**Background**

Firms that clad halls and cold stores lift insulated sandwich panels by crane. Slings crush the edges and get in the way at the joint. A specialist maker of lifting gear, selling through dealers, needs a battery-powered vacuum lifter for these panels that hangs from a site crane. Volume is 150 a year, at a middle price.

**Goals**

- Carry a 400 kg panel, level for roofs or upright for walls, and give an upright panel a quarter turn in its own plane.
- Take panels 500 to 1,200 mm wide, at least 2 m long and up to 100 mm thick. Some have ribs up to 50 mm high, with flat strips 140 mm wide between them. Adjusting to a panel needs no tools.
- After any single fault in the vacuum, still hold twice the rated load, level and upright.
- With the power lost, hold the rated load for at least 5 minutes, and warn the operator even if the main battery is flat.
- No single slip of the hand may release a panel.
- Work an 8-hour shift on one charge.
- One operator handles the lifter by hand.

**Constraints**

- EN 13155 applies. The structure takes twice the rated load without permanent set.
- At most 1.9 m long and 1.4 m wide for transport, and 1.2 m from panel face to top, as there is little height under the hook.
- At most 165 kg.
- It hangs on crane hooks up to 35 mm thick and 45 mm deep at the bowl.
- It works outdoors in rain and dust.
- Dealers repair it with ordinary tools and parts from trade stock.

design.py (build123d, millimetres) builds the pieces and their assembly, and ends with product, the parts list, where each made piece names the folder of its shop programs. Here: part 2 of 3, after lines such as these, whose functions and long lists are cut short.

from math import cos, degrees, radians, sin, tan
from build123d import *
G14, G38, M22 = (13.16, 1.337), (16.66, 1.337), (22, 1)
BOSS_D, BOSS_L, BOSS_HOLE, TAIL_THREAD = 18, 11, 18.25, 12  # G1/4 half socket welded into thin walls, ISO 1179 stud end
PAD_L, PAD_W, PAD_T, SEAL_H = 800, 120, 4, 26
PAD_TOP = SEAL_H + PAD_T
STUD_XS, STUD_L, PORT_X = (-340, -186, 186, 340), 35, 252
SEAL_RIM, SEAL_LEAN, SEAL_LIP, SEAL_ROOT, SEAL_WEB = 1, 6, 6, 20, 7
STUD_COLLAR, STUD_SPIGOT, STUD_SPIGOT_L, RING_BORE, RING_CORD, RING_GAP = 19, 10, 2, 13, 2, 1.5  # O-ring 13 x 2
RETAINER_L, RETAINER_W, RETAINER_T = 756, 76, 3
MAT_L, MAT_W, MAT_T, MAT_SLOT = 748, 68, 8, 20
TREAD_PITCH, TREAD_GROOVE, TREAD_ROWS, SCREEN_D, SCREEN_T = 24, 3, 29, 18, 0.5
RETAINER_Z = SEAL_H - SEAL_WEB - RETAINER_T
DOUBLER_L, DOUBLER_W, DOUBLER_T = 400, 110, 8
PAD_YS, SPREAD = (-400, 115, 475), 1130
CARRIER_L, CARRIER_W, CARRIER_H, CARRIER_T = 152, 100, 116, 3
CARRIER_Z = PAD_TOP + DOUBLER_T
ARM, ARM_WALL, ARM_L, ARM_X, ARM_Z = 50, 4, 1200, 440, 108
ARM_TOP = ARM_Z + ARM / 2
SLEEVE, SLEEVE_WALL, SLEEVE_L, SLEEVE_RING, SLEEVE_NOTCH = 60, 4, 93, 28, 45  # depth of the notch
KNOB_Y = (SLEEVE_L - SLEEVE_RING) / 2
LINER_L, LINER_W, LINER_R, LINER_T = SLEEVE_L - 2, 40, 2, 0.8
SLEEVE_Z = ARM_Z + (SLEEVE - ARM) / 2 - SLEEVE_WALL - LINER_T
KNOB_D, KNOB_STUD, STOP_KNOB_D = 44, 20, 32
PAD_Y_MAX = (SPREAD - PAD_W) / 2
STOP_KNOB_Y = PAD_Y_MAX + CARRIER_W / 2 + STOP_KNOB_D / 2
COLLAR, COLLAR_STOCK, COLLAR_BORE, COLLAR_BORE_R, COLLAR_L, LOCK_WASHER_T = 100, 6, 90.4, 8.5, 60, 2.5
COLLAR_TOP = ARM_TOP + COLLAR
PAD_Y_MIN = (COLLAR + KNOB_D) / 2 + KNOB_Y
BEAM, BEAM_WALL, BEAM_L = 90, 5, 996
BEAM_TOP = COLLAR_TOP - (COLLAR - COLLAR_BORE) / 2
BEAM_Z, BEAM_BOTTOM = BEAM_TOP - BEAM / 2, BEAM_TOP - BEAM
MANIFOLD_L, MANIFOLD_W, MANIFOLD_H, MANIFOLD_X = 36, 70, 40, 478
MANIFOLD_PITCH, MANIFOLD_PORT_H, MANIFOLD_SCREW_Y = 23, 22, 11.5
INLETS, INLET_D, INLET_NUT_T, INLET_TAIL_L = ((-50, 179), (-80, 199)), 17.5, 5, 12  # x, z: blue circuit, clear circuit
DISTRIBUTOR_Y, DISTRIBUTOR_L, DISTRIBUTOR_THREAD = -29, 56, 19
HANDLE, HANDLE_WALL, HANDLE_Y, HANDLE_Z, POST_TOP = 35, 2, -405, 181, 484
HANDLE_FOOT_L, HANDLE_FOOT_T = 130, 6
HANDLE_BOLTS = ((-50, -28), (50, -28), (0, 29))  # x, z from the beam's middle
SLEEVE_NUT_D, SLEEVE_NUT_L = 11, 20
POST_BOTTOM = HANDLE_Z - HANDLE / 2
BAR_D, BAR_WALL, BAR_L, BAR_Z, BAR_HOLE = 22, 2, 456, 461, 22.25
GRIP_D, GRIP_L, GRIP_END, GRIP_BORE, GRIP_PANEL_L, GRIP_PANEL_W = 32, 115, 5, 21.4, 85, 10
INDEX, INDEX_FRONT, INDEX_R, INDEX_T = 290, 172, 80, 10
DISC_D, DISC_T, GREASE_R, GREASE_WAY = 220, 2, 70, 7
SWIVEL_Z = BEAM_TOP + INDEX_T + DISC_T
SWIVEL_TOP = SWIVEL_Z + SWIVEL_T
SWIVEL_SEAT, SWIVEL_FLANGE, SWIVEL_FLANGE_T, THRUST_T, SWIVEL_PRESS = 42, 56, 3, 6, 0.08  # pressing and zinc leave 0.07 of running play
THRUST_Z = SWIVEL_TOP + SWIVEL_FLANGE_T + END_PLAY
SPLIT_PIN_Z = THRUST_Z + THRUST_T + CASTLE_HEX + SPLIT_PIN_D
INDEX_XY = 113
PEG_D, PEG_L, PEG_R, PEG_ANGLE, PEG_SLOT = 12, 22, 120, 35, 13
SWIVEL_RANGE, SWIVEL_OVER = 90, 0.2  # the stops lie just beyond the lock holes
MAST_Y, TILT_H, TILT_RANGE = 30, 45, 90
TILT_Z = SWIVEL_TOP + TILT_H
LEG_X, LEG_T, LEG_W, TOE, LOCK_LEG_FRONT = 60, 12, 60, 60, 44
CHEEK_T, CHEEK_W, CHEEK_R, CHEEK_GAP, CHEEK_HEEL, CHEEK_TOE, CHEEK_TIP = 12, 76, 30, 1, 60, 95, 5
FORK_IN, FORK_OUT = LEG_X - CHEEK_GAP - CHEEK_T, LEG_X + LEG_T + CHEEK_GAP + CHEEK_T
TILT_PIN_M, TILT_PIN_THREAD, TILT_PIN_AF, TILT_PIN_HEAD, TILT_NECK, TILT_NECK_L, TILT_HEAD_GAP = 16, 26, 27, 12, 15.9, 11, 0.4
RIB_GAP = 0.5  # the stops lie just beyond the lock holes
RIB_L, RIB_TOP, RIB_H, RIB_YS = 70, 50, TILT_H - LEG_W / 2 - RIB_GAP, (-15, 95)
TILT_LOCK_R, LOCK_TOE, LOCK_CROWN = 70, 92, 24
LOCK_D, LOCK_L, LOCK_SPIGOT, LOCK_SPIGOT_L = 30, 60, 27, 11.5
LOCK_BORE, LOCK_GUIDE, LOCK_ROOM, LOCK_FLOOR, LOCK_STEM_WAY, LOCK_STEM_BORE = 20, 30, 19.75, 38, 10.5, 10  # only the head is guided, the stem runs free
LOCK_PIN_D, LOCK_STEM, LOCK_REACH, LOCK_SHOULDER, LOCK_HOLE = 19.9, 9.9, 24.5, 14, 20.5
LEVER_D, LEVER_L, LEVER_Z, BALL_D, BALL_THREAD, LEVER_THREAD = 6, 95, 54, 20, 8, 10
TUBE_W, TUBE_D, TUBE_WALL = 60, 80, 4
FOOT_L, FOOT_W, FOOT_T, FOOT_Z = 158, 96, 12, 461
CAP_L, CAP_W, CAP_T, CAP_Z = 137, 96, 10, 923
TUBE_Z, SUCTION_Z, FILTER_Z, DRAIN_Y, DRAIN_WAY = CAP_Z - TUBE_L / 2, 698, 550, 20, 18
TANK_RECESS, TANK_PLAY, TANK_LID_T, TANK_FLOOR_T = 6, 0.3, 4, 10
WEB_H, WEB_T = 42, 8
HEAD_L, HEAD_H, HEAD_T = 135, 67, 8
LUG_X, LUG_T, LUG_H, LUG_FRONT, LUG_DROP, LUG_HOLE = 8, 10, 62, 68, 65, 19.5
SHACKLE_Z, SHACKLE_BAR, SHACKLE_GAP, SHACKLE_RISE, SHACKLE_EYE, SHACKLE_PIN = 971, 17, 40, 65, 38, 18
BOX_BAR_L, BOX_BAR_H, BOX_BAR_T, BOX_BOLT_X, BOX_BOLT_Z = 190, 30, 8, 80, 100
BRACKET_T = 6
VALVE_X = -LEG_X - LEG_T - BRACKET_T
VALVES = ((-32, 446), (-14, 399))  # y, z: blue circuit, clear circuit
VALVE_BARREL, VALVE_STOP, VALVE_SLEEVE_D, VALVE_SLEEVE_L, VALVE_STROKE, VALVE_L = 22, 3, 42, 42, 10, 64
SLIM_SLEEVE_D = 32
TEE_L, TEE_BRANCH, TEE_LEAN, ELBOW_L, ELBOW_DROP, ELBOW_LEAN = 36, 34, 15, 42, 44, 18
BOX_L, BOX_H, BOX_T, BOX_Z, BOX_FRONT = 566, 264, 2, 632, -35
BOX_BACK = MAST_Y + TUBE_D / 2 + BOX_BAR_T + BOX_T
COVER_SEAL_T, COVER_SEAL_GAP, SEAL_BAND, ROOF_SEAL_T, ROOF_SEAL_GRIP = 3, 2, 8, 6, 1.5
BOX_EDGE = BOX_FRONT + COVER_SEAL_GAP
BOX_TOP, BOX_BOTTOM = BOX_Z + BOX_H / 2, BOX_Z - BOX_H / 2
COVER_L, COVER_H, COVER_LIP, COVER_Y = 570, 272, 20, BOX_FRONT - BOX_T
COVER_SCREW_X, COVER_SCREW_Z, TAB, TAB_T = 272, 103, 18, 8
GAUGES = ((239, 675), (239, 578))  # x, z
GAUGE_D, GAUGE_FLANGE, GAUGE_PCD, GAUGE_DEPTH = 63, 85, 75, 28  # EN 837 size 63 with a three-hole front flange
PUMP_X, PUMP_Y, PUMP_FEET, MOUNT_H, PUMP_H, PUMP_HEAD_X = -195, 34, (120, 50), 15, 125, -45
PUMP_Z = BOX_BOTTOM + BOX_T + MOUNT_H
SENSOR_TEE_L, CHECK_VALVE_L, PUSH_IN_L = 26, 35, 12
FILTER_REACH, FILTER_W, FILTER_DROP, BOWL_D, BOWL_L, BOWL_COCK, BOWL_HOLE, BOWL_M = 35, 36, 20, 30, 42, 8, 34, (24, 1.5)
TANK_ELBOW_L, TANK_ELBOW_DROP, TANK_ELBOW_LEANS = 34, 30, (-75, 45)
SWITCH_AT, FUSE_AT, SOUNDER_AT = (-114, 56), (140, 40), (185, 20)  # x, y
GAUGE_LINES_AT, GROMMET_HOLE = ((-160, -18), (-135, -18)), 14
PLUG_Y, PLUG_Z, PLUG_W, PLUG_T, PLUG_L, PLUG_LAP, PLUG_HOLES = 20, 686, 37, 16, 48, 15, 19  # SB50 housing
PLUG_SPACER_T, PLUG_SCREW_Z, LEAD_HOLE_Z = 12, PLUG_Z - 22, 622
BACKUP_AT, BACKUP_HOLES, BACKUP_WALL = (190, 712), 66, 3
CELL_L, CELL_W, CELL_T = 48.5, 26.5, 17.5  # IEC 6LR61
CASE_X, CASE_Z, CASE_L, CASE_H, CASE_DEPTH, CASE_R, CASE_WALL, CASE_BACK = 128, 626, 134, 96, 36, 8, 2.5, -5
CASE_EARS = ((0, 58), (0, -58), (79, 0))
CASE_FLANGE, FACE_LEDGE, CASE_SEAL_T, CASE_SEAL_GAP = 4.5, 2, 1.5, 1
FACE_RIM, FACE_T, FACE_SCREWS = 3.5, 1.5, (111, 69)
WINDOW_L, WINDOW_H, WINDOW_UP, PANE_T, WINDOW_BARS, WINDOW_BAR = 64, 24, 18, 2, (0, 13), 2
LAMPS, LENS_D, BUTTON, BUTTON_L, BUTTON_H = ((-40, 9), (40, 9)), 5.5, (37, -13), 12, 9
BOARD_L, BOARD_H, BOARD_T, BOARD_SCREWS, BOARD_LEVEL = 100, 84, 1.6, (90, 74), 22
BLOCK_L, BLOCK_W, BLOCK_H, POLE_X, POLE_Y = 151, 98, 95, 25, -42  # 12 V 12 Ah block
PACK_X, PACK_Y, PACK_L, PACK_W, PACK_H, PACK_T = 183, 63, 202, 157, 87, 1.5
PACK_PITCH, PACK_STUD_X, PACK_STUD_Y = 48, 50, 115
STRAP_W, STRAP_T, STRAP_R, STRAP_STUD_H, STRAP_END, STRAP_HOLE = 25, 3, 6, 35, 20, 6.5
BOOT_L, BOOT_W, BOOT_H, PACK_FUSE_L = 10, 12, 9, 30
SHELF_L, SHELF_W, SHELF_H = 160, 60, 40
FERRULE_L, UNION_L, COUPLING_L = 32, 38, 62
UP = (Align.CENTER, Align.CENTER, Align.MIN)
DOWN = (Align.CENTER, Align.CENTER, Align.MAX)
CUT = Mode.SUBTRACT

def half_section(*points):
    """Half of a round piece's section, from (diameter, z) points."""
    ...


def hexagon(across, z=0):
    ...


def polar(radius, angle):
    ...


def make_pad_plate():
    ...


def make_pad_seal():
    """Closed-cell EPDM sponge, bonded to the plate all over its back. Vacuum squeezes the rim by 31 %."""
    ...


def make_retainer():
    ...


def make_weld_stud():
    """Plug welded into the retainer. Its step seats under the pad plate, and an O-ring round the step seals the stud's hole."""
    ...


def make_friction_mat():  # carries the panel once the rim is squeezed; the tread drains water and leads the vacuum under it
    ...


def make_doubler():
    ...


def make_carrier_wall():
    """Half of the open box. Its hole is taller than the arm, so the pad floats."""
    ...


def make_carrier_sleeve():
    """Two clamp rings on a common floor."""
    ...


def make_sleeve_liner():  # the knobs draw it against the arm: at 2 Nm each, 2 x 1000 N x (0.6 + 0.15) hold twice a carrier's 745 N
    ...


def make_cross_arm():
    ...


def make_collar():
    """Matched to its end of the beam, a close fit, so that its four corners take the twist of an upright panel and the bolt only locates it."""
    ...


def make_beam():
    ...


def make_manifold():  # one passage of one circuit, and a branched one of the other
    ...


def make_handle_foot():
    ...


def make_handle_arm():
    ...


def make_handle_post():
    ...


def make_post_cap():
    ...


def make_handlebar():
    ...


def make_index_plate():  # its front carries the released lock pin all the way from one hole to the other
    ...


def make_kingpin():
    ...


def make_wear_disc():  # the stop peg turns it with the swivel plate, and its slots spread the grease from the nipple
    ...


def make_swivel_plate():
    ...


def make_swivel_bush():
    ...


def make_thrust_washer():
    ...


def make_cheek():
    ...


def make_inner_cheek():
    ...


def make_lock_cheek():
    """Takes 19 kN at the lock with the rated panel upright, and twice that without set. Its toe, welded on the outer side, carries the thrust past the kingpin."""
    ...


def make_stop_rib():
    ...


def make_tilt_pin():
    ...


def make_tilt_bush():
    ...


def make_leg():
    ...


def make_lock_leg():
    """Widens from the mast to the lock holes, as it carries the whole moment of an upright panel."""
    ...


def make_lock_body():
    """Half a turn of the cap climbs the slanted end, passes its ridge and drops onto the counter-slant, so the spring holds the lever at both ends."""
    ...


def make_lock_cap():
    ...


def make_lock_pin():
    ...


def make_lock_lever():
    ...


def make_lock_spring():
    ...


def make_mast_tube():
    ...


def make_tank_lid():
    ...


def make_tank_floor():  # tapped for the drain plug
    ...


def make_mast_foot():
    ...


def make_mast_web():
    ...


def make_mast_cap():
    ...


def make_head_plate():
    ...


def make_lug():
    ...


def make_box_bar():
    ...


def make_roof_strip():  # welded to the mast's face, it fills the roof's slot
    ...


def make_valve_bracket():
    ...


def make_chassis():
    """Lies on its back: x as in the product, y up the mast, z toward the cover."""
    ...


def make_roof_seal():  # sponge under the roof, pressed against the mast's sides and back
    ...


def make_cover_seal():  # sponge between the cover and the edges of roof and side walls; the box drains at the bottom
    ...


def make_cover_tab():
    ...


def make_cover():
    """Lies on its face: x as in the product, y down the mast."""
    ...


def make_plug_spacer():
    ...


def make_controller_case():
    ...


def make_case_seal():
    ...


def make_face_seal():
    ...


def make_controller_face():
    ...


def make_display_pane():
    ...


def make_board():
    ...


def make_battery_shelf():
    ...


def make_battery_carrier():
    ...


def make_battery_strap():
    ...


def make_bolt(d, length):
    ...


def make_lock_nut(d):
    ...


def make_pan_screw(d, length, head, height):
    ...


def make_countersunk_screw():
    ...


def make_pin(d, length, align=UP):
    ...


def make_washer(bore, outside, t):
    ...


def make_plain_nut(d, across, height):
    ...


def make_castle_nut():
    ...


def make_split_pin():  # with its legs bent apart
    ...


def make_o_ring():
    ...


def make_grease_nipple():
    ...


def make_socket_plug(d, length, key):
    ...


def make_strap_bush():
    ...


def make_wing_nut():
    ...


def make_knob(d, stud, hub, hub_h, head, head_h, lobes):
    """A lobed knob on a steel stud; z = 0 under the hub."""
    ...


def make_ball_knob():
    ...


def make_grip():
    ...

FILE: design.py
def make_shackle():
    leg = (SHACKLE_GAP + SHACKLE_BAR + 1) / 2
    with BuildPart() as bow:
        with Locations(Plane.YZ.offset(-leg), Plane.YZ.offset(leg)):
            Cylinder(SHACKLE_EYE / 2, SHACKLE_BAR + 1)
        fillet(bow.edges().filter_by(GeomType.CIRCLE), 5)
        with BuildLine(Plane.XZ):
            Line((-leg, 0), (-leg, SHACKLE_RISE))
            ThreePointArc((-leg, SHACKLE_RISE), (0, SHACKLE_RISE + leg), (leg, SHACKLE_RISE))
            Line((leg, SHACKLE_RISE), (leg, 0))
        with BuildSketch(), Locations((-leg, 0)):
            Circle(SHACKLE_BAR / 2)
        sweep()
        with Locations(Plane.YZ):
            Cylinder(SHACKLE_PIN / 2, 2 * leg, align=UP, mode=CUT)
            Cylinder((SHACKLE_PIN + 0.4) / 2, 2 * leg, align=DOWN, mode=CUT)
    return bow.part


def make_shackle_pin():
    half = SHACKLE_GAP / 2 + SHACKLE_BAR + 1
    with BuildPart() as pin:
        with Locations(Plane.XZ), Locations((0, -half - 17)):
            Cylinder(26 / 2, 9)
            fillet(pin.edges().filter_by(GeomType.CIRCLE), 3)
            Hole(8 / 2)
        revolve(half_section((0, -half - 11), (14, -half - 11), (28, -half - 5), (28, -half), (SHACKLE_PIN, -half), (SHACKLE_PIN, half), (0, half)))
    return pin.part


# ---------------------------------------------------------------- bought vacuum parts
def make_hose_tail():
    with BuildPart() as tail:
        revolve(half_section((0, -TAIL_THREAD), (G14[0], -TAIL_THREAD), (G14[0], 0), (11, 0), (11, 11), (15, 11), (15, FERRULE_L), (0, FERRULE_L)))
        extrude(hexagon(17), 7)
        Hole(8 / 2)
    return tail.part


def make_hose_union():
    """A hose tail on a union nut: the hose comes off without being twisted."""
    with BuildPart() as union:
        revolve(half_section((0, -TAIL_THREAD), (G14[0], -TAIL_THREAD), (G14[0], 19), (15, 19), (15, UNION_L), (0, UNION_L)))
        extrude(hexagon(17), 5)
        extrude(hexagon(17, 8), 11)
        Hole(8 / 2)
    return union.part


def hose_clip(place, d):
    """The band and screw of a worm-drive clip on a hose of that diameter along z; the screw lies toward +y."""
    with BuildPart() as clip:
        Cylinder(d / 2 + 0.8, 9)
        with Locations((0, d / 2 + 2.5)):
            Box(11, 7, 8)
            with Locations(Plane.YZ):
                Cylinder(6 / 2, 11, align=UP)
    return clip.part.moved(place)


def make_coupling():
    with BuildPart() as coupling:
        revolve(half_section((0, -9), (G14[0], -9), (G14[0], 10), (17, 10), (17, 14), (22, 14), (22, 20), (20, 22), (20, 28), (22, 30), (22, 36),
                             (12, 36), (12, 44), (17, 44), (17, COUPLING_L), (0, COUPLING_L)))
        extrude(hexagon(19), 10)
        add(hose_clip(Pos(0, 0, COUPLING_L - 6), 17))
        Hole(8 / 2)
    return coupling.part


def make_distributor():
    """A bulkhead tee; z = 0 on the inside of the beam's front wall."""
    run = BEAM_WALL - BEAM / 2 - DISTRIBUTOR_Y
    with BuildPart() as tee:
        Cylinder(G38[0] / 2, DISTRIBUTOR_THREAD, align=UP)
        Box(22, 19, 20, align=DOWN)
        with Locations((0, 0, run)):
            Cylinder(15 / 2, DISTRIBUTOR_L, rotation=(0, 90, 0))
            Cylinder(8 / 2, DISTRIBUTOR_L, rotation=(0, 90, 0), mode=CUT)
            Cylinder(10 / 2, DISTRIBUTOR_L, align=UP, mode=CUT)
    return tee.part


def make_inlet_tail():  # its barb lies inside the hose
    with BuildPart() as tail:
        extrude(hexagon(20), INLET_TAIL_L)
        Hole(9 / 2)
        Cylinder(G38[0] / 2, 10, align=UP, mode=CUT)
    return tail.part


def make_valve_body():
    """The bore is walled off in the middle; cross holes on either side of the wall open under the sleeve."""
    barrel_end = VALVE_STOP + VALVE_SLEEVE_L + VALVE_STROKE
    with BuildPart() as body:
        revolve(half_section((0, -BRACKET_T - 10), (G38[0], -BRACKET_T - 10), (G38[0], 0), (28, 0), (28, VALVE_STOP), (VALVE_BARREL, VALVE_STOP),
                             (VALVE_BARREL, VALVE_L), (G38[0], VALVE_L), (G38[0], VALVE_L + 9), (0, VALVE_L + 9)))
        extrude(hexagon(26, barrel_end), VALVE_L - barrel_end)
        with Locations((0, 0, 23)):
            Cylinder(10 / 2, VALVE_L, align=DOWN, mode=CUT)
        with Locations((0, 0, 27)):
            Cylinder(10 / 2, VALVE_L, align=UP, mode=CUT)
        with Locations(Plane.XZ), Locations((0, 19), (0, 31)):
            Hole(6 / 2)
        with Locations((0, 0, 40)), GridLocations(VALVE_BARREL + 6, 0, 2, 1):
            Box(10, 5, barrel_end - 37, align=UP, mode=CUT)  # exhaust grooves
    return body.part


def make_valve_sleeve(d, nose):
    """Against the bracket its recess joins reserve and pads; slid away, it shuts the reserve off and vents the pads."""
    with BuildPart() as sleeve:
        Cylinder(d / 2, VALVE_SLEEVE_L, align=UP)
        chamfer(sleeve.faces().sort_by(Axis.Z)[-1].edges(), nose)
        Hole((VALVE_BARREL + 0.06) / 2)
        with Locations((0, 0, 12)):
            Cylinder(26 / 2, 20, align=UP, mode=CUT)
        with Locations((0, 0, 6), (0, 0, 12), (0, 0, 18)):
            Torus(d / 2, 1.2, mode=CUT)
    return sleeve.part


def make_valve_tail():
    with BuildPart() as tail:
        extrude(hexagon(20), 13)
        revolve(half_section((0, 13), (13, 13), (13, 16), (19, 16), (19, 26), (0, 26)))
        add(hose_clip(Pos(0, 0, 21) * Rot(0, 0, 180), 19))
        Hole(9 / 2)
        Cylinder(G38[0] / 2, 11.5, align=UP, mode=CUT)
    return tail.part


def make_valve_tee():
    with BuildPart() as tee:
        revolve(half_section((0, 0), (21, 0), (21, 9), (19, 10), (19, TEE_L - 10), (21, TEE_L - 9), (21, TEE_L), (0, TEE_L)))
        with Locations(Plane.YZ.shift_origin((0, 0, TEE_L / 2))):
            Cylinder(14 / 2, TEE_BRANCH - 12, align=UP)
            Cylinder(10 / 2, TEE_BRANCH, align=UP)
            Cylinder(4 / 2, TEE_BRANCH, align=UP, mode=CUT)
        Cylinder(10 / 2, TEE_L, align=UP, mode=CUT)
        with Locations((0, 0, 0), (0, 0, TEE_L)):
            Cylinder(G38[0] / 2, 20, mode=CUT)
    return tee.part


def make_elbow(thread, across, reach, drop, clip=False):
    """A swivel elbow: male thread toward -z, hose ferrule toward +x."""
    with BuildPart() as elbow:
        Cylinder(thread[0] / 2, 9, align=DOWN)
        extrude(hexagon(across), reach / 3)
        Cylinder(across / 2 - 2, reach, align=UP)
        with Locations(Plane.YZ.shift_origin((0, 0, reach))):
            Box(across - 2, across - 2, across - 2)
            Cylinder(across / 2 - 3, drop, align=UP)
            with Locations((0, 0, drop)):
                Cylinder(across / 2, 16, align=DOWN)
        if clip:
            add(hose_clip(Pos(drop - 8, 0, reach) * Rot(0, 90, 0) * Rot(0, 0, 180), across))
        with Locations(Plane.YZ.shift_origin((0, 0, reach))):
            Cylinder(across / 2 - 5, drop, align=UP, mode=CUT)
        with Locations((0, 0, reach + 4)):
            Cylinder(across / 2 - 4.5, reach + 13, align=DOWN, mode=CUT)
    return elbow.part


def make_sensor_tee():
    with BuildPart() as tee:
        extrude(hexagon(17), SENSOR_TEE_L)
        Cylinder(G14[0] / 2, 9, align=DOWN)
        with Locations(Plane.YZ.shift_origin((0, 0, 9))):
            Cylinder(8 / 2, 20, align=UP)
            Cylinder(3 / 2, 20, align=UP, mode=CUT)
        Hole(7 / 2)
        with Locations((0, 0, SENSOR_TEE_L)):
            Cylinder(G14[0] / 2, 11, align=DOWN, mode=CUT)
    return tee.part


def make_check_valve():
    with BuildPart() as valve:
        extrude(hexagon(19), CHECK_VALVE_L)
        Cylinder(G14[0] / 2, 9, align=DOWN)
        Cylinder(13 / 2, CHECK_VALVE_L + PUSH_IN_L, align=UP)
        Hole(7 / 2)
    return valve.part


def make_filter():
    """The filter's head: male outlet toward -z, an inlet on either side, the bowl toward +x."""
    with BuildPart() as head:
        Cylinder(G14[0] / 2, 9, align=DOWN)
        extrude(hexagon(19), FILTER_REACH)
        with Locations((FILTER_DROP, 0, FILTER_REACH)):
            Box(FILTER_DROP + 14, FILTER_W, BOWL_D, align=(Align.MAX, Align.CENTER, Align.CENTER))
        with Locations((0, 0, FILTER_REACH)):
            Cylinder(8 / 2, FILTER_REACH + 9, align=DOWN, mode=CUT)
            Cylinder(8 / 2, FILTER_W, rotation=(90, 0, 0), mode=CUT)
            with GridLocations(0, FILTER_W, 1, 2):
                Cylinder(G14[0] / 2, 23, rotation=(90, 0, 0), mode=CUT)
        with Locations(Plane.YZ.shift_origin((0, 0, FILTER_REACH)).offset(FILTER_DROP)):
            Cylinder(BOWL_M[0] / 2, 10, align=DOWN, mode=CUT)
            Cylinder(8 / 2, FILTER_DROP, align=DOWN, mode=CUT)
    return head.part


def make_filter_bowl():  # hangs through the box's floor, where it is seen, drained and unscrewed
    with BuildPart() as bowl:
        revolve(half_section((20, -9), (BOWL_M[0], -9), (BOWL_M[0], 0), (BOWL_D, 0), (BOWL_D, BOWL_L - 5), (BOWL_D - 10, BOWL_L), (12, BOWL_L),
                             (12, BOWL_L + BOWL_COCK), (0, BOWL_L + BOWL_COCK), (0, BOWL_L - 3), (BOWL_D - 12, BOWL_L - 3), (BOWL_D - 5, BOWL_L - 6.5), (BOWL_D - 5, 5), (20, 2)))
    return bowl.part


def make_pump():
    with BuildPart() as pump:
        Box(PUMP_FEET[0] + 20, PUMP_FEET[1] + 20, 3, align=UP)
        with Locations((-10, 0)):
            Box(70, 36, 24, align=UP)
        with Locations((PUMP_HEAD_X, 0, 20)):
            Box(62, 68, 72, align=UP)  # crankcase
            Cylinder(60 / 2, PUMP_H - 40, align=UP)
        with BuildSketch(Plane.XY.offset(PUMP_H)), Locations((PUMP_HEAD_X, 0)):
            RectangleRounded(72, 72, 10)
        extrude(amount=-24)  # diaphragm head
        with Locations(Plane.YZ.offset(PUMP_HEAD_X)), Locations((0, 54)):
            Cylinder(64 / 2, 125, align=UP)  # motor
        with Locations((PUMP_HEAD_X, 0, PUMP_H)):
            Cylinder(G14[0] / 2, 12, align=DOWN, mode=CUT)
            with Locations((0, 23)):
                Cylinder(12 / 2, 14, align=UP)  # exhaust silencer
        with GridLocations(*PUMP_FEET, 2, 2):
            Cylinder(4.5 / 2, 3, align=UP, mode=CUT)
    return pump.part


def make_pump_mount():
    with BuildPart() as mount:
        revolve(half_section((0, -10), (4, -10), (4, 0), (15, 0), (15, MOUNT_H), (4, MOUNT_H), (4, MOUNT_H + 10), (0, MOUNT_H + 10)))
    return mount.part


def make_pump_tee():
    with BuildPart() as tee:
        Cylinder(G14[0] / 2, 9, align=DOWN)
        extrude(hexagon(17), 7)
        Cylinder(13 / 2, 58, align=UP)
        with Locations(Plane.YZ.shift_origin((0, 0, 38))):
            Cylinder(11 / 2, 18, align=UP)
            Cylinder(5 / 2, 18, align=UP, mode=CUT)
        Hole(6 / 2)
    return tee.part


def make_gauge_case():
    """z = 0 on the cover's face, the dial toward +z."""
    with BuildPart() as case:
        revolve(half_section((0, -GAUGE_DEPTH - 12), (G14[0], -GAUGE_DEPTH - 12), (G14[0], -GAUGE_DEPTH), (GAUGE_D, -GAUGE_DEPTH), (GAUGE_D, 0),
                             (GAUGE_FLANGE, 0), (GAUGE_FLANGE, 1.5), (67, 1.5), (63, 6), (56, 6), (56, -2), (0, -2)))
        with PolarLocations(GAUGE_PCD / 2, 3, 90):
            Hole(3.6 / 2)
    return case.part


def make_gauge_dial():
    with BuildPart() as dial:
        Cylinder(56 / 2, 2, align=DOWN)
        Hole(2 / 2)
        with PolarLocations(23, 11, -45, 270, endpoint=True):
            Box(6, 1, 0.6, mode=CUT)
    return dial.part


def make_gauge_needle():
    with BuildPart() as needle:
        with BuildSketch(Plane.XY.offset(1)):
            Polygon((-8, -1.5), (23, -0.4), (23, 0.4), (-8, 1.5), align=None)
        extrude(amount=0.8)
        Cylinder(6 / 2, 2.5, align=UP)
        Cylinder(2 / 2, 2, align=DOWN)
    return needle.part


def make_gauge_tee():
    with BuildPart() as tee:
        extrude(hexagon(17), 14)
        Cylinder(14 / 2, 50, align=UP)
        with Locations(Plane.YZ), Locations((0, 28), (0, 42)):
            Cylinder(10 / 2, 18, align=UP)
            Cylinder(3 / 2, 18, align=UP, mode=CUT)
        Cylinder(5 / 2, 46, align=UP, mode=CUT)
        Cylinder(G14[0] / 2, 11, align=UP, mode=CUT)
    return tee.part


# ---------------------------------------------------------------- bought electrical parts
def make_panel_unit(head_h, depth, poles=1):
    """Switch, fuse holder or sounder for a 22.5 panel hole (IEC 60947-5-1); the head stands on z = 0."""
    with BuildPart() as unit:
        Cylinder(26 / 2, head_h, align=UP)
        chamfer(unit.faces().sort_by(Axis.Z)[-1].edges(), 1)
        Cylinder(M22[0] / 2, 14, align=DOWN)
        Cylinder(19 / 2, depth - 6, align=DOWN)
        with GridLocations(10, 8, 2, poles):
            Box(0.8, 6.3, depth, align=DOWN)
    return unit.part


def make_button_cap():
    with BuildPart() as cap:
        with BuildSketch():
            RectangleRounded(BUTTON_L, BUTTON_H, 2)
        extrude(amount=FACE_T)
        with BuildSketch(Plane.XY.offset(FACE_T)):
            RectangleRounded(BUTTON_L + 1.5, BUTTON_H + 1.5, 2.5)
        extrude(amount=2)
        Box(BUTTON_L + 4, BUTTON_H + 4, 1, align=DOWN)
        with Locations((0, 0, 2.7)):  # 0.5 clear of the button
            Box(7, 7, 4, align=DOWN, mode=CUT)
    return cap.part


def make_lamp_lens():
    with BuildPart() as lens:
        revolve(half_section((0, -FACE_T), (LENS_D, -FACE_T), (LENS_D, 0), (7, 0), (5, 1), (0, 1)))
    return lens.part


def make_tab_cover(length):  # an insulated receptacle or fuse holder on a 6.3 x 0.8 battery tab
    with BuildPart() as cover:
        Box(length, BOOT_W, BOOT_H, align=UP)
        chamfer(cover.faces().sort_by(Axis.Z)[-1].edges(), 1)
        Box(0.74, 6.24, 6.5, align=UP, mode=CUT)
    return cover.part


def make_grommet():
    with BuildPart() as grommet:
        revolve(half_section((6, -2), (17, -2), (17, 0), (GROMMET_HOLE, 0), (GROMMET_HOLE, BOX_T), (17, BOX_T), (17, BOX_T + 2), (6, BOX_T + 2)))
    return grommet.part


def make_battery_plug():
    """One of the two like halves; z = 0 is the middle of their lap, where hoods and tongues interleave and a detent holds them."""
    with BuildPart() as plug:
        with BuildSketch(Plane.XY.offset(PLUG_LAP / 2)):
            RectangleRounded(PLUG_T, PLUG_W, 2)
        extrude(amount=-PLUG_L)
        with Locations((PLUG_T / 8, 0)), GridLocations(PLUG_T / 2, 0, 2, 1):
            Box(PLUG_T / 4, PLUG_W, PLUG_LAP, mode=CUT)
        with Locations((0, 0, 4)):
            Cylinder(0.5, 24, rotation=(90, 0, 0))
        with Locations((0, 0, -4)):
            Cylinder(0.55, 24.2, rotation=(90, 0, 0), mode=CUT)
        with Locations(Plane.YZ), Locations((0, PLUG_SCREW_Z - PLUG_Z)), GridLocations(PLUG_HOLES, 0, 2, 1):
            Hole(3.6 / 2)
    return plug.part


def make_battery_block():
    with BuildPart() as block:
        Box(BLOCK_W, BLOCK_L, BLOCK_H, align=UP)
        fillet(block.edges().filter_by_position(Axis.Z, 1, BLOCK_H), 3)
        with Locations((0, POLE_Y, BLOCK_H)), GridLocations(2 * POLE_X, 0, 2, 1):
            Box(0.8, 6.3, 6, align=UP)
    return block.part


def make_backup_holder():
    with BuildPart() as holder:
        Box(CELL_L + 2 * BACKUP_WALL, CELL_W + 2 * BACKUP_WALL, CELL_T, align=UP)
        Box(BACKUP_HOLES + 10, 12, BACKUP_WALL, align=UP)
        with Locations((0, 0, BACKUP_WALL)):
            Box(CELL_L, CELL_W, CELL_T, align=UP, mode=CUT)
            with GridLocations(CELL_L / 2, 0, 2, 1):
                Box(2, 2 * CELL_W, CELL_T, align=UP, mode=CUT)  # slits free the two clips
        with GridLocations(BACKUP_HOLES, 0, 2, 1):
            Hole(3.4 / 2)
    return holder.part


def make_backup_cell():
    with BuildPart() as cell:
        Box(CELL_L, CELL_W, CELL_T, align=UP)
        fillet(cell.edges().filter_by(Axis.X), 2)
    return cell.part


# ---------------------------------------------------------------- places
def facing(point, z, x=None):
    """A place whose z axis points that way."""
    return Plane(point, x_dir=x or ((0, 1, 0) if z[0] else (1, 0, 0)), z_dir=z).location


def spot(place, x=0, y=0, z=0):
    return [round(v, 2) for v in (place * Pos(x, y, z)).position]


def heading(place, x=0, y=0, z=0):
    return [round(v, 4) for v in (place * Pos(x, y, z)).position - place.position]


def corners(length, width):
    return [(sx * length / 2, sy * width / 2) for sx in SIDES for sy in SIDES]


LEFT, RIGHT, FRONT, REAR, ABOVE, BELOW = (-1, 0, 0), (1, 0, 0), (0, -1, 0), (0, 1, 0), (0, 0, 1), (0, 0, -1)
SIDES, OVER, HALF_TURN = (-1, 1), Rot(180, 0, 0), Rot(0, 0, 180)
PADS = [Pos(s * ARM_X, y) * Rot(0, 0, 90 + 90 * s) for s in SIDES for y in PAD_YS]
KNOBS = [Pos(s * ARM_X, y + k * KNOB_Y) for s in SIDES for y in PAD_YS for k in SIDES]
MANIFOLDS = [Rot(0, 0, 90 - 90 * s) * Pos(MANIFOLD_X, 0, BEAM_BOTTOM + BEAM_WALL) for s in SIDES]
LOCKS = [facing((FORK_OUT, MAST_Y, TILT_Z + TILT_LOCK_R), RIGHT) * HALF_TURN, Pos(-INDEX_XY, -INDEX_XY, SWIVEL_TOP) * Rot(0, 0, -90)]
LEVERS = [lock * facing((0, -LOCK_D / 2 + 1, LEVER_Z), REAR) for lock in LOCKS]
VALVE_SEATS = [facing((VALVE_X, y, z), LEFT, ABOVE) for y, z in VALVES]
VALVE_TEES = [seat * Pos(0, 0, VALVE_L) * Rot(0, 0, TEE_LEAN) for seat in VALVE_SEATS]
VALVE_ELBOWS = [seat * Pos(0, 0, VALVE_L + TEE_L) * Rot(0, 0, 180 + ELBOW_LEAN) for seat in VALVE_SEATS]
SUCTION_PORTS, FILTER_PORTS = [[facing((s * TUBE_W, MAST_Y, z), (s, 0, 0), BELOW) for s in SIDES] for z in (SUCTION_Z, FILTER_Z)]
FILTERS = [Pos(s * (TUBE_W + FILTER_REACH), MAST_Y, FILTER_Z) for s in SIDES]
TANK_ELBOWS = [place * facing((0, -FILTER_W / 2, 0), FRONT, BELOW) * Rot(0, 0, -lean) for place, lean in zip(FILTERS, TANK_ELBOW_LEANS)]
TIES = [facing((-236, -112, 272), (0.2, -0.5, -0.85), (0, 0.85, -0.5)), facing((-172, -164, 191), (0.9, -0.2, -0.4), (0.2, 0.9, 0))]
BULKHEADS = [facing((x, -BEAM / 2, z), FRONT) for x, z in INLETS]
PUMP = Pos(PUMP_X, PUMP_Y, PUMP_Z)
PUMP_TEE = PUMP * Pos(PUMP_HEAD_X, 0, PUMP_H) * Rot(0, 0, -20)
DIALS = [facing((x, COVER_Y, z), FRONT) for x, z in GAUGES]
GAUGE_SCREWS = [dial * Pos(*polar(GAUGE_PCD / 2, a)) for dial in DIALS for a in (90, 210, 330)]
GAUGE_TEES = [facing((x, COVER_Y + GAUGE_DEPTH + 2, z), REAR, LEFT) for x, z in GAUGES]
CASE = facing((CASE_X, CASE_BACK, CASE_Z), FRONT)
PANEL_UNITS = SWITCH, FUSE, SOUNDER = Pos(*SWITCH_AT, BOX_TOP), Pos(*FUSE_AT, BOX_BOTTOM) * OVER, Pos(*SOUNDER_AT, BOX_BOTTOM) * OVER
PLUG_X = BOX_L / 2 + PLUG_SPACER_T + PLUG_T / 2
BACKUP = facing((BACKUP_AT[0], BOX_BACK - BOX_T, BACKUP_AT[1]), FRONT)
PACK = Pos(PACK_X, PACK_Y, BOX_TOP)
BLOCKS = [PACK * Pos(s * (BLOCK_W / 2 + 0.1), 0, PACK_T + 0.1) for s in SIDES]
POLES = [block * Pos(s * POLE_X, POLE_Y, BLOCK_H) for block in BLOCKS for s in SIDES]  # plus, minus, plus, minus
STRAP_STUDS = [PACK * facing((s * (PACK_L / 2 - PACK_T), 0, STRAP_STUD_H), (s, 0, 0)) for s in SIDES]
COVER_SCREWS = [facing((x, BOX_FRONT, BOX_Z + z), FRONT) for x, z in corners(2 * COVER_SCREW_X, 2 * COVER_SCREW_Z)]


# ---------------------------------------------------------------- words for the product list
def copies(name, count, group=0):
    """The names of the group-th run of count copies."""
    return [f"{name}-{group * count + k + 1}" for k in range(count)]


def made(material, finish, *names, **more):
    return {name: {"folder": name.lower().replace(" ", "_"), "material": material, "finish": finish, **more} for name in names}


def bought(what, material, finish, grams, *threads):
    return {"bought": what, "material": material, "finish": finish, "grams": grams, "threads": list(threads)}


def standard(size, *names):
    return {name: {"bought": size} for name in names}


def thread(male, size, start, end, place=Pos()):
    return {"male": male, "d": size[0], "pitch": size[1], "from": spot(place, z=start), "to": spot(place, z=end)}


def put(names, way=None, travel=60, **more):
    return {"put": [names] if isinstance(names, str) else names, **({"from": way, "travel": travel} if way else {}), **more}


def joined(how, one, others):
    return [[one, other, how] for other in others]


def line(d, finish, *stations):
    """A hose or wire through points, each on the body named before it; (point, direction) fixes its direction there."""
    stops = []
    for station in stations:
        if isinstance(station, str):
            body = station
        else:
            stops.append([body, *(station if len(station) == 2 else (station, None))])
    for before, here, after in zip(stops, stops[1:], stops[2:]):
        a, b, c = (Vector(*stop[1]) for stop in (before, here, after))
        here[2] = here[2] or [round(v, 3) for v in ((b - a).normalized() * (c - b).length + (c - b).normalized() * (b - a).length).normalized()]
    return {"d": d, "finish": finish, "through": stops}


if __name__ == "__main__":
    pad_plate, pad_seal, retainer, mat, doubler = make_pad_plate(), make_pad_seal(), make_retainer(), make_friction_mat(), make_doubler()
    carrier_wall, sleeve, cross_arm, collar, manifold = make_carrier_wall(), make_carrier_sleeve(), make_cross_arm(), make_collar(), make_manifold()
    inner_cheek, stop_rib, tilt_pin, tilt_bush = make_inner_cheek(), make_stop_rib(), make_tilt_pin(), make_tilt_bush()
    tank_lid, tank_floor, liner, sensor_tee, filter_bowl = make_tank_lid(), make_tank_floor(), make_sleeve_liner(), make_sensor_tee(), make_filter_bowl()
    lock_body, lock_cap, lock_pin, lock_lever, lock_spring = make_lock_body(), make_lock_cap(), make_lock_pin(), make_lock_lever(), make_lock_spring()
    mast_tube, head_plate, lug, box_bar, cover_tab = make_mast_tube(), make_head_plate(), make_lug(), make_box_bar(), make_cover_tab()
    nut = {d: make_lock_nut(d) for d in (3, 4, 8, 16)}
    weld_stud, weld_nut, seal_washer = make_weld_stud(), make_plain_nut(10, 17, 8), make_washer(13.4, 24, 2)
    clamp_knob, stop_knob, ball_knob, grip = make_knob(10, KNOB_STUD, 20, 12, KNOB_D, 13, 7), make_knob(6, 12, 13, 11, STOP_KNOB_D, 11, 10), make_ball_knob(), make_grip()
    collar_bolt, bolt_m8, countersunk, bore_plug = make_bolt(10, 20), make_bolt(8, 12), make_countersunk_screw(), make_socket_plug(6, 6, 3)
    screw_m3, screw_m3_long = make_pan_screw(3, 10, 5.6, 2.4), make_pan_screw(3, 35, 5.6, 2.4)
    screw_m6, tapping_screw, stud_m4, stud_m6 = make_pan_screw(6, 12, 12, 4.6), make_pan_screw(2.9, 9.5, 5.5, 2.4), make_pin(4, 12), make_pin(6, 16)
    wave_washer, washer_m6, washer_m10, washer_m16 = make_washer(6.4, 12, 0.5), make_washer(6.4, 18, 1.6), make_washer(10.7, 21, LOCK_WASHER_T), make_washer(17, 30, 3)
    hose_tail, coupling, distributor, check_valve, filter_head = make_hose_tail(), make_coupling(), make_distributor(), make_check_valve(), make_filter()
    valve_body, valve_tail, valve_tee = make_valve_body(), make_valve_tail(), make_valve_tee()
    valve_elbow, tank_elbow, pump_mount = make_elbow(G38, 20, ELBOW_L, ELBOW_DROP, clip=True), make_elbow(G14, 17, TANK_ELBOW_L, TANK_ELBOW_DROP), make_pump_mount()
    gauge_case, gauge_dial, gauge_needle, gauge_glass, gauge_tee = make_gauge_case(), make_gauge_dial(), make_gauge_needle(), make_pin(56, 2), make_gauge_tee()
    panel_nut, battery_plug, battery_block = make_plain_nut(M22[0], 25, 3), make_battery_plug(), make_battery_block()
    grommet, lamp_lens, terminal_boot, strap_bush = make_grommet(), make_lamp_lens(), make_tab_cover(BOOT_L), make_strap_bush()
    weld_socket, drain_plug, stud_ring = make_washer(G14[0], BOSS_D, BOSS_L), make_socket_plug(G14[0], 10, 7), make_o_ring()
    stop_nut, sleeve_nut, handle_bolt = make_plain_nut(6, 11, 6), make_washer(8, SLEEVE_NUT_D, SLEEVE_NUT_L), make_bolt(8, 16)
    bulkhead_nut, inlet_tail = make_plain_nut(G38[0], 22, INLET_NUT_T), make_inlet_tail()
    hose_union, port_screen = make_hose_union(), make_pin(SCREEN_D, SCREEN_T, DOWN)

    assembly = Compound(children=[
        Pos(0, MAST_Y, SHACKLE_Z) * make_shackle(),  # Shackle-1
        facing((0, MAST_Y, SHACKLE_Z), RIGHT) * make_shackle_pin(),  # Shackle pin-1

        *[Pos(s * TUBE_W / 2, MAST_Y, TUBE_Z) * Rot(0, 0, 90 - 90 * s) * mast_tube for s in SIDES],  # Mast tube
        *[Pos(s * TUBE_W / 2, MAST_Y, CAP_Z - TANK_RECESS - TANK_LID_T) * tank_lid for s in SIDES],  # Tank lid

        *[Pos(s * TUBE_W / 2, MAST_Y, FOOT_Z + FOOT_T + TANK_RECESS) * tank_floor for s in SIDES],  # Tank floor
        Pos(0, MAST_Y, FOOT_Z) * make_mast_foot(),  # Mast foot-1
        *[place * OVER * weld_socket for place in SUCTION_PORTS + FILTER_PORTS],  # Tank socket
        *[Pos(s * TUBE_W / 2, MAST_Y + DRAIN_Y, FOOT_Z + FOOT_T + TANK_RECESS) * OVER * drain_plug for s in SIDES],  # Drain plug
        Pos(0, MAST_Y, CAP_Z) * make_mast_cap(),  # Mast cap-1
        facing((0, MAST_Y + WEB_T / 2, FOOT_Z), FRONT) * make_mast_web(),  # Mast web-1
        *[facing((0, MAST_Y + s * (TUBE_D + HEAD_T) / 2 + HEAD_T / 2, CAP_Z), FRONT) * head_plate for s in SIDES],  # Head plate
        *[facing((x, MAST_Y, CAP_Z + CAP_T), RIGHT) * lug for x in (-LUG_X - LUG_T, LUG_X)],  # Lug
        *[facing((0, BOX_BACK - BOX_T, BOX_Z + s * BOX_BOLT_Z), FRONT) * box_bar for s in SIDES],  # Box bar
        facing((-LEG_X - LEG_T, MAST_Y, TILT_Z), RIGHT) * make_leg(),  # Leg-1
        facing((LEG_X, MAST_Y, TILT_Z), RIGHT) * make_lock_leg(),  # Lock leg-1
        *[facing((s * (LEG_X + LEG_T / 2), MAST_Y, TILT_Z), (-s, 0, 0)) * tilt_bush for s in SIDES],  # Tilt bush
        facing((VALVE_X, 0, FOOT_Z), RIGHT) * make_valve_bracket(),  # Valve bracket-1
        Pos(0, BOX_EDGE, BOX_TOP - BOX_T) * make_roof_strip(),  # Roof strip-1

        *[seat * valve_body for seat in VALVE_SEATS],  # Valve body
        VALVE_SEATS[0] * Pos(0, 0, VALVE_STOP) * make_valve_sleeve(VALVE_SLEEVE_D, 4),  # Valve sleeve-1
        VALVE_SEATS[1] * Pos(0, 0, VALVE_STOP) * make_valve_sleeve(SLIM_SLEEVE_D, 2),  # Slim valve sleeve-1
        *[seat * Pos(0, 0, -BRACKET_T) * OVER * valve_tail for seat in VALVE_SEATS],  # Valve tail
        *[place * valve_tee for place in VALVE_TEES],  # Valve tee
        *[place * valve_elbow for place in VALVE_ELBOWS],  # Valve elbow
        *[place * tank_elbow for place in TANK_ELBOWS],  # Tank elbow
        *[place * sensor_tee for place in SUCTION_PORTS],  # Sensor tee
        *[place * Pos(0, 0, SENSOR_TEE_L) * check_valve for place in SUCTION_PORTS],  # Check valve
        *[place * filter_head for place in FILTER_PORTS],  # Filter
        *[place * facing((0, FILTER_W / 2, 0), REAR) * drain_plug for place in FILTERS],  # Filter plug
        *[place * Pos(0, 0, -FILTER_DROP) * OVER * filter_bowl for place in FILTERS],  # Filter bowl

        facing((0, BOX_BACK, BOX_Z), FRONT) * make_chassis(),  # Chassis-1
        *[place * OVER * cover_tab for place in COVER_SCREWS],  # Cover tab
        Pos(0, BOX_EDGE, BOX_TOP - BOX_T - ROOF_SEAL_T) * make_roof_seal(),  # Roof seal-1
        Pos(PACK_X, BOX_BACK + SHELF_W / 2, BOX_TOP) * OVER * make_battery_shelf(),  # Battery shelf-1
        *[facing((x, BOX_BACK, BOX_Z + z), REAR) * bolt_m8 for x, z in corners(2 * BOX_BOLT_X, 2 * BOX_BOLT_Z)],  # Box bolt
        PUMP * make_pump(),  # Pump-1
        PUMP_TEE * make_pump_tee(),  # Inlet tee-1
        *[PUMP * Pos(x, y, -MOUNT_H) * pump_mount for x, y in corners(*PUMP_FEET)],  # Rubber mount
        *[PUMP * Pos(x, y) * end * nut[4] for end in (Pos(0, 0, 3), Pos(0, 0, -MOUNT_H - BOX_T) * OVER) for x, y in corners(*PUMP_FEET)],  # Mount nut
        SWITCH * make_panel_unit(2, 34, poles=2),  # Main switch-1
        FUSE * make_panel_unit(14, 44),  # Fuse holder-1
        SOUNDER * make_panel_unit(12, 34),  # Sounder-1
        *[place * Pos(0, 0, -BOX_T) * OVER * panel_nut for place in PANEL_UNITS],  # Panel nut
        *[Pos(x, y, BOX_BOTTOM) * grommet for x, y in GAUGE_LINES_AT],  # Grommet
        facing((BOX_L / 2, PLUG_Y, LEAD_HOLE_Z), LEFT) * grommet,  # Grommet-3
        BACKUP * make_backup_holder(),  # Backup holder-1
        BACKUP * Pos(0, 0, BACKUP_WALL) * make_backup_cell(),  # Backup battery-1
        *[BACKUP * Pos(s * BACKUP_HOLES / 2, 0, -BOX_T) * OVER * screw_m3 for s in SIDES],  # Backup screw
        *[BACKUP * Pos(s * BACKUP_HOLES / 2, 0, BACKUP_WALL) * nut[3] for s in SIDES],  # Backup nut
        facing((BOX_L / 2, PLUG_Y, PLUG_SCREW_Z), RIGHT) * make_plug_spacer(),  # Plug spacer-1
        Pos(PLUG_X, PLUG_Y, PLUG_Z) * battery_plug,  # Supply socket-1
        Pos(PLUG_X, PLUG_Y, PLUG_Z) * Rot(0, 180, 0) * battery_plug,  # Supply plug-1
        *[facing((PLUG_X + PLUG_T / 2, PLUG_Y + s * PLUG_HOLES / 2, PLUG_SCREW_Z), RIGHT) * screw_m3_long for s in SIDES],  # Socket screw
        *[facing((BOX_L / 2 - BOX_T, PLUG_Y + s * PLUG_HOLES / 2, PLUG_SCREW_Z), LEFT) * nut[3] for s in SIDES],  # Socket nut

        facing((0, COVER_Y, BOX_Z), REAR) * make_cover(),  # Cover-1
        facing((0, BOX_FRONT + COVER_SEAL_T, BOX_Z), FRONT) * make_cover_seal(),  # Cover seal-1
        *[place * Pos(0, 0, BOX_T) * washer_m6 for place in COVER_SCREWS],  # Cover washer
        *[place * Pos(0, 0, BOX_T + 1.6) * screw_m6 for place in COVER_SCREWS],  # Cover screw
        *[dial * gauge_case for dial in DIALS],  # Gauge case
        *[dial * gauge_dial for dial in DIALS],  # Gauge dial
        *[dial * Rot(0, 0, -45) * gauge_needle for dial in DIALS],  # Gauge needle
        *[dial * Pos(0, 0, 3.5) * gauge_glass for dial in DIALS],  # Gauge window
        *[place * Pos(0, 0, 1.5) * screw_m3 for place in GAUGE_SCREWS],  # Gauge screw
        *[place * Pos(0, 0, -BOX_T) * OVER * nut[3] for place in GAUGE_SCREWS],  # Gauge nut
        *[place * gauge_tee for place in GAUGE_TEES],  # Gauge tee
        CASE * make_controller_case(),  # Controller case-1
        CASE * Pos(0, 0, CASE_BACK - BOX_FRONT - CASE_SEAL_GAP) * make_case_seal(),  # Case seal-1
        CASE * Pos(0, 0, CASE_DEPTH - FACE_T - CASE_SEAL_GAP) * make_face_seal(),  # Face seal-1
        CASE * Pos(0, 0, BOARD_LEVEL + BOARD_T) * OVER * make_board(),  # Board-1
        CASE * Pos(0, 0, CASE_DEPTH - FACE_T) * make_controller_face(),  # Controller face-1
        CASE * Pos(0, WINDOW_UP, CASE_DEPTH - FACE_T - PANE_T) * make_display_pane(),  # Display pane-1
        CASE * Pos(*BUTTON, CASE_DEPTH - FACE_T) * make_button_cap(),  # Button cap-1
        *[CASE * Pos(x, y, CASE_DEPTH) * lamp_lens for x, y in LAMPS],  # Lamp lens
        *[CASE * Pos(x, y, BOARD_LEVEL + BOARD_T) * tapping_screw for x, y in corners(*BOARD_SCREWS)],  # Board screw
        *[CASE * Pos(x, y, CASE_DEPTH) * tapping_screw for x, y in corners(*FACE_SCREWS)],  # Face screw
        *[CASE * Pos(x, y, CASE_BACK - COVER_Y) * tapping_screw for x, y in CASE_EARS],  # Case screw

        PACK * make_battery_carrier(),  # Battery carrier-1
        *[place * battery_block for place in BLOCKS],  # Battery
        *[POLES[k] * terminal_boot for k in (0, 1, 3)],  # Terminal boot
        POLES[2] * make_tab_cover(PACK_FUSE_L),  # Pack fuse-1
        PACK * Pos(0, 0, PACK_T + BLOCK_H + STRAP_T) * OVER * make_battery_strap(),  # Battery strap-1
        *[place * stud_m4 for place in STRAP_STUDS],  # Strap stud
        *[place * Pos(0, 0, PACK_T) * strap_bush for place in STRAP_STUDS],  # Strap washer
        *[place * Pos(0, 0, PACK_T + STRAP_T + 1) * nut[4] for place in STRAP_STUDS],  # Strap nut
        *[Pos(PACK_X + s * PACK_STUD_X, PACK_STUD_Y, BOX_TOP + PACK_T) * OVER * stud_m6 for s in SIDES],  # Pack stud
        *[Pos(PACK_X + s * PACK_STUD_X, PACK_STUD_Y, BOX_TOP - BOX_T) * OVER * wave_washer for s in SIDES],  # Wave washer
        *[Pos(PACK_X + s * PACK_STUD_X, PACK_STUD_Y, BOX_TOP - BOX_T - 0.5) * OVER * make_wing_nut() for s in SIDES],  # Wing nut

        Pos(0, 0, SWIVEL_Z) * make_swivel_plate(),  # Swivel plate-1
        Pos(0, 0, SWIVEL_TOP) * OVER * make_swivel_bush(),  # Swivel bush-1
        Pos(*polar(PEG_R, PEG_ANGLE), SWIVEL_TOP - PEG_L) * make_pin(PEG_D, PEG_L),  # Stop peg-1
        Pos(0, GREASE_R, SWIVEL_TOP) * make_grease_nipple(),  # Grease nipple-1
        facing((-FORK_OUT, MAST_Y, TILT_Z), RIGHT) * make_cheek(),  # Cheek-1
        *[facing((x, MAST_Y, TILT_Z), RIGHT) * inner_cheek for x in (-FORK_IN - CHEEK_T, FORK_IN)],  # Inner cheek
        facing((FORK_OUT - CHEEK_T, MAST_Y, TILT_Z), RIGHT) * make_lock_cheek(),  # Lock cheek-1
        *[facing((s * (LEG_X + LEG_T / 2) - k * LEG_T / 2, y, SWIVEL_TOP), (k, 0, 0), (0, k, 0)) * stop_rib for k, y in zip(SIDES, RIB_YS) for s in SIDES],  # Stop rib
        *[facing((s * (FORK_OUT + TILT_HEAD_GAP), MAST_Y, TILT_Z), (-s, 0, 0)) * tilt_pin for s in SIDES],  # Tilt pin
        *[facing((s * FORK_IN, MAST_Y, TILT_Z), (-s, 0, 0)) * washer_m16 for s in SIDES],  # Tilt washer
        *[facing((s * (FORK_IN - 3), MAST_Y, TILT_Z), (-s, 0, 0)) * nut[16] for s in SIDES],  # Tilt nut
        *[lock * lock_body for lock in LOCKS],  # Lock body
        *[lock * lock_pin for lock in LOCKS],  # Lock pin
        *[lock * lock_cap for lock in LOCKS],  # Lock cap
        *[lock * Pos(0, 0, LOCK_SHOULDER) * lock_spring for lock in LOCKS],  # Lock spring
        *[place * lock_lever for place in LEVERS],  # Lock lever
        *[place * Pos(0, 0, LEVER_L - BALL_THREAD) * ball_knob for place in LEVERS],  # Ball knob

        Pos(0, 0, BEAM_Z) * make_beam(),  # Beam-1
        Pos(0, 0, BEAM_TOP) * make_index_plate(),  # Index plate-1
        Pos(0, 0, BEAM_BOTTOM) * make_kingpin(),  # Kingpin-1
        Pos(0, 0, BEAM_TOP + INDEX_T) * make_wear_disc(),  # Wear disc-1
        Pos(0, 0, THRUST_Z) * make_thrust_washer(),  # Thrust washer-1
        Pos(0, 0, THRUST_Z + THRUST_T) * make_castle_nut(),  # Kingpin nut-1
        facing((0, -19, SPLIT_PIN_Z), REAR, ABOVE) * make_split_pin(),  # Split pin-1
        *[Pos(s * ARM_X, 0, BEAM_TOP - BEAM_WALL) * OVER * weld_nut for s in SIDES],  # Collar nut
        *[facing((x, -BEAM / 2, BEAM_Z + z), REAR) * sleeve_nut for x, z in HANDLE_BOLTS],  # Handle nut
        *[place * manifold for place in MANIFOLDS],  # Manifold
        *[place * facing((0, -MANIFOLD_W / 2, MANIFOLD_PORT_H), FRONT) * bore_plug for place in MANIFOLDS],  # Blanking screw
        *[place * Pos(0, s * MANIFOLD_SCREW_Y, -BEAM_WALL) * OVER * countersunk for place in MANIFOLDS for s in SIDES],  # Manifold screw
        *[place * facing((MANIFOLD_L / 2, y, MANIFOLD_PORT_H), RIGHT, (0, way, 0)) * coupling for place in MANIFOLDS for y, way in ((0, -1), (MANIFOLD_PITCH, 1))],  # Coupling
        *[place * facing((MANIFOLD_L / 2, -MANIFOLD_PITCH, MANIFOLD_PORT_H), RIGHT) * hose_union for place in MANIFOLDS],  # Hose union
        *[place * facing((-MANIFOLD_L / 2, -s * MANIFOLD_PITCH, MANIFOLD_PORT_H), LEFT) * hose_tail for place in MANIFOLDS for s in SIDES],  # Manifold tail
        *[place * Pos(0, 0, -BEAM_WALL) * distributor for place in BULKHEADS],  # Distributor
        *[place * bulkhead_nut for place in BULKHEADS],  # Bulkhead nut
        *[place * Pos(0, 0, INLET_NUT_T) * inlet_tail for place in BULKHEADS],  # Inlet tail

        facing((0, -BEAM / 2, BEAM_Z), FRONT) * make_handle_foot(),  # Handle foot-1
        facing((0, -BEAM / 2 - HANDLE_FOOT_T, HANDLE_Z), FRONT) * make_handle_arm(),  # Handle arm-1
        Pos(0, HANDLE_Y, POST_BOTTOM) * make_handle_post(),  # Handle post-1
        Pos(0, HANDLE_Y, POST_TOP) * make_post_cap(),  # Post cap-1
        facing((0, HANDLE_Y, BAR_Z), RIGHT) * make_handlebar(),  # Handlebar-1
        *[facing((s * (BAR_L / 2 + GRIP_END - GRIP_L), HANDLE_Y, BAR_Z), (s, 0, 0)) * grip for s in SIDES],  # Grip
        *[facing((x, -BEAM / 2 - HANDLE_FOOT_T, BEAM_Z + z), FRONT) * handle_bolt for x, z in HANDLE_BOLTS],  # Handle bolt

        *[Pos(s * ARM_X, 0, ARM_Z) * cross_arm for s in SIDES],  # Cross arm
        *[Pos(s * ARM_X, 0, ARM_TOP + COLLAR / 2) * collar for s in SIDES],  # Collar
        *[Pos(s * ARM_X, 0, COLLAR_TOP + LOCK_WASHER_T) * collar_bolt for s in SIDES],  # Collar bolt
        *[Pos(s * ARM_X, 0, COLLAR_TOP) * washer_m10 for s in SIDES],  # Collar washer
        *[Pos(x, y, ARM_TOP) * stop_knob for x, y in corners(2 * ARM_X, 2 * STOP_KNOB_Y)],  # Stop knob
        *[Pos(x, y, ARM_TOP - ARM_WALL) * OVER * stop_nut for x, y in corners(2 * ARM_X, 2 * STOP_KNOB_Y)],  # Stop nut

        *[pad * Pos(0, 0, SLEEVE_Z) * sleeve for pad in PADS],  # Carrier sleeve
        *[pad * Pos(0, 0, ARM_Z - ARM / 2 - LINER_T) * liner for pad in PADS],  # Sleeve liner
        *[place * Pos(0, 0, SLEEVE_Z + SLEEVE / 2) * weld_nut for place in KNOBS],  # Weld nut
        *[place * Pos(0, 0, ARM_TOP + KNOB_STUD) * clamp_knob for place in KNOBS],  # Clamp knob
        *[pad * Rot(0, 0, a) * facing((0, CARRIER_W / 2, CARRIER_Z), FRONT) * carrier_wall for pad in PADS for a in (0, 180)],  # Carrier wall
        *[pad * Pos(0, 0, PAD_TOP) * doubler for pad in PADS],  # Doubler
        *[pad * Pos(0, 0, SEAL_H) * pad_plate for pad in PADS],  # Pad plate
        *[pad * pad_seal for pad in PADS],  # Pad seal
        *[pad * Pos(0, 0, RETAINER_Z) * retainer for pad in PADS],  # Retainer
        *[pad * Pos(0, 0, RETAINER_Z - MAT_T) * mat for pad in PADS],  # Friction mat
        *[pad * Pos(x, 0, RETAINER_Z + RETAINER_T) * weld_stud for pad in PADS for x in STUD_XS],  # Weld stud
        *[pad * Pos(x, 0, SEAL_H - RING_GAP / 2) * stud_ring for pad in PADS for x in STUD_XS],  # Stud ring
        *[pad * Pos(PORT_X, 0, RETAINER_Z) * port_screen for pad in PADS],  # Port screen
        *[pad * Pos(PORT_X, 0, PAD_TOP) * OVER * weld_socket for pad in PADS],  # Pad socket
        *[pad * Pos(x, 0, CARRIER_Z if abs(x) < DOUBLER_L / 2 else PAD_TOP) * nut[8] for pad in PADS for x in STUD_XS],  # Pad nut
        *[pad * Pos(PORT_X, 0, PAD_TOP) * seal_washer for pad in PADS],  # Port washer
        *[pad * Pos(PORT_X, 0, PAD_TOP + 2) * hose_tail for pad in PADS],  # Pad tail
    ])

    S235, S355, SHEET, BRASS, EPDM = "mild steel S235", "structural steel S355", "steel DC01", "brass C360", "rubber EPDM"
    ZINC, GREY, YELLOW, NICKEL, BLACK, RUBBER = "zinc steel", "#a4abb0 paint", "#dcae00 paint", "chrome", "black plastic", "black rubber"
    BLUE, CLEAR, RED = "#2b7cbc plastic", "#c3cede plastic", "#b82832 plastic"
    SHACKLE, VALVE = "dee shackle with screw pin, 18 mm, WLL 2 t", "3/2 hand slide valve G3/8 for vacuum"
    GAUGE, CONNECTOR = "vacuum gauge 63 mm, 0 to -1 bar, rear G1/4", "two-pole battery connector pair SB50, 50 A"
    PAD_NAMES = [f"{side} {row}" for side in ("left", "right") for row in ("front", "middle", "rear")]
    LOCK_NAMES, CIRCUITS, VALVE_SLEEVES = ("tilt lock", "swivel lock"), ("blue", "clear"), ("Valve sleeve-1", "Slim valve sleeve-1")
    SWIVEL_ENDS = [-SWIVEL_OVER, SWIVEL_RANGE + SWIVEL_OVER]
    TILT_ENDS = [-round(degrees(RIB_GAP / LOCK_TOE), 2), TILT_RANGE + round(degrees(RIB_GAP / (RIB_YS[1] + RIB_TOP - MAST_Y)), 2)]
    PAD_ENDS = ((-PAD_Y_MAX, -PAD_Y_MIN), (PAD_Y_MIN, PAD_YS[2] - PAD_W), (PAD_YS[1] + PAD_W, PAD_Y_MAX))

    pieces = {
        **made(S355, ZINC, "Pad plate", "Retainer", "Carrier wall", "Carrier sleeve", "Handle foot"),
        **made(S235, ZINC, "Doubler", "Handle arm", "Handle post", "Post cap", "Handlebar"),
        **made(S355, ZINC, "Cross arm", "Collar", "Beam", "Index plate", "Kingpin", "Thrust washer", "Swivel plate", "Cheek", "Inner cheek", "Lock cheek", "Stop rib", "Lock body"),
        **made(S355, ZINC, "Weld stud", threads=[thread(True, (8, 1.25), SEAL_WEB + 2.5, STUD_L)]),
        **made(S355, GREY, "Mast tube", "Tank lid", "Tank floor", "Mast foot", "Mast cap", "Mast web", "Head plate", "Lug", "Box bar", "Leg", "Lock leg", "Valve bracket"),
        **made(SHEET, GREY, "Chassis", "Roof strip", "Battery shelf", "Battery carrier"),
        **made(S235, GREY, "Cover tab"),
        **made(SHEET, YELLOW, "Cover"),
        **made("alloy steel 42CrMo4", ZINC, "Tilt pin", "Lock pin"),
        **made("steel C45", ZINC, "Lock cap", threads=[thread(False, (LEVER_D, 1), -LOCK_D / 2, -LOCK_STEM_BORE / 2, facing((0, 0, LEVER_Z), REAR))]),
        **made("alloy steel 42CrMo4", ZINC, "Lock lever", threads=[thread(True, (LEVER_D, 1), z, z + LEVER_THREAD) for z in (0, LEVER_L - LEVER_THREAD)]),
        **made("spring steel", ZINC, "Lock spring"),
        **made("phosphor bronze", "bronze", "Swivel bush", "Tilt bush"),
        **made("acetal (POM)", BLACK, "Wear disc", "Plug spacer"),
        **made("foam", RUBBER, "Pad seal", "Roof seal", "Cover seal", "Case seal", "Face seal"),
        **made(EPDM, RUBBER, "Friction mat", "Sleeve liner", "Battery strap"),
        **made("aluminium 6061-T6", "aluminium", "Manifold"),
        **made("aluminium 5052-H32", "#c4ccd4 paint", "Controller face"),
        **made("PA12", BLACK, "Controller case"),
        **made("acrylic", "#241a1c plastic", "Display pane"),  # a dark red contrast filter
        **made("FR4", "green", "Board"),
        "Shackle": bought(SHACKLE, "steel", ZINC, 650, thread(False, (SHACKLE_PIN, 2.5), SHACKLE_GAP / 2, SHACKLE_GAP / 2 + SHACKLE_BAR + 1, facing((0, 0, 0), RIGHT))),
        "Shackle pin": bought(SHACKLE, "steel", ZINC, 210, thread(True, (SHACKLE_PIN, 2.5), SHACKLE_GAP / 2 - 1, SHACKLE_GAP / 2 + SHACKLE_BAR + 1)),
        "Valve body": bought(VALVE, BRASS, NICKEL, 170, thread(True, G38, 0, -BRACKET_T - 10), thread(True, G38, VALVE_L, VALVE_L + 9)),
        "Valve sleeve": bought(VALVE, "aluminium", "#a01426 paint", 90),
        "Slim valve sleeve": bought(VALVE, "aluminium", "#a01426 paint", 45),
        "Valve tail": bought("female hose tail G3/8 with hose clip", BRASS, NICKEL, 35, thread(False, G38, 0, 11.5)),
        "Valve tee": bought("female tee G3/8 with 6 mm push-in branch", BRASS, NICKEL, 60, thread(False, G38, 0, 10), thread(False, G38, TEE_L, TEE_L - 10)),
        "Valve elbow": bought("long swivel elbow G3/8 with hose clip", BRASS, NICKEL, 110, thread(True, G38, 0, -9)),
        "Tank elbow": bought("long swivel elbow G1/4 with hose ferrule", BRASS, NICKEL, 70, thread(True, G14, 0, -9)),
        "Sensor tee": bought("male and female tee G1/4 with 4 mm push-in branch", BRASS, NICKEL, 45, thread(True, G14, 0, -9), thread(False, G14, SENSOR_TEE_L, SENSOR_TEE_L - 11)),
        "Check valve": bought("vacuum check valve G1/4, 8 mm push-in", BRASS, NICKEL, 75, thread(True, G14, 0, -9)),
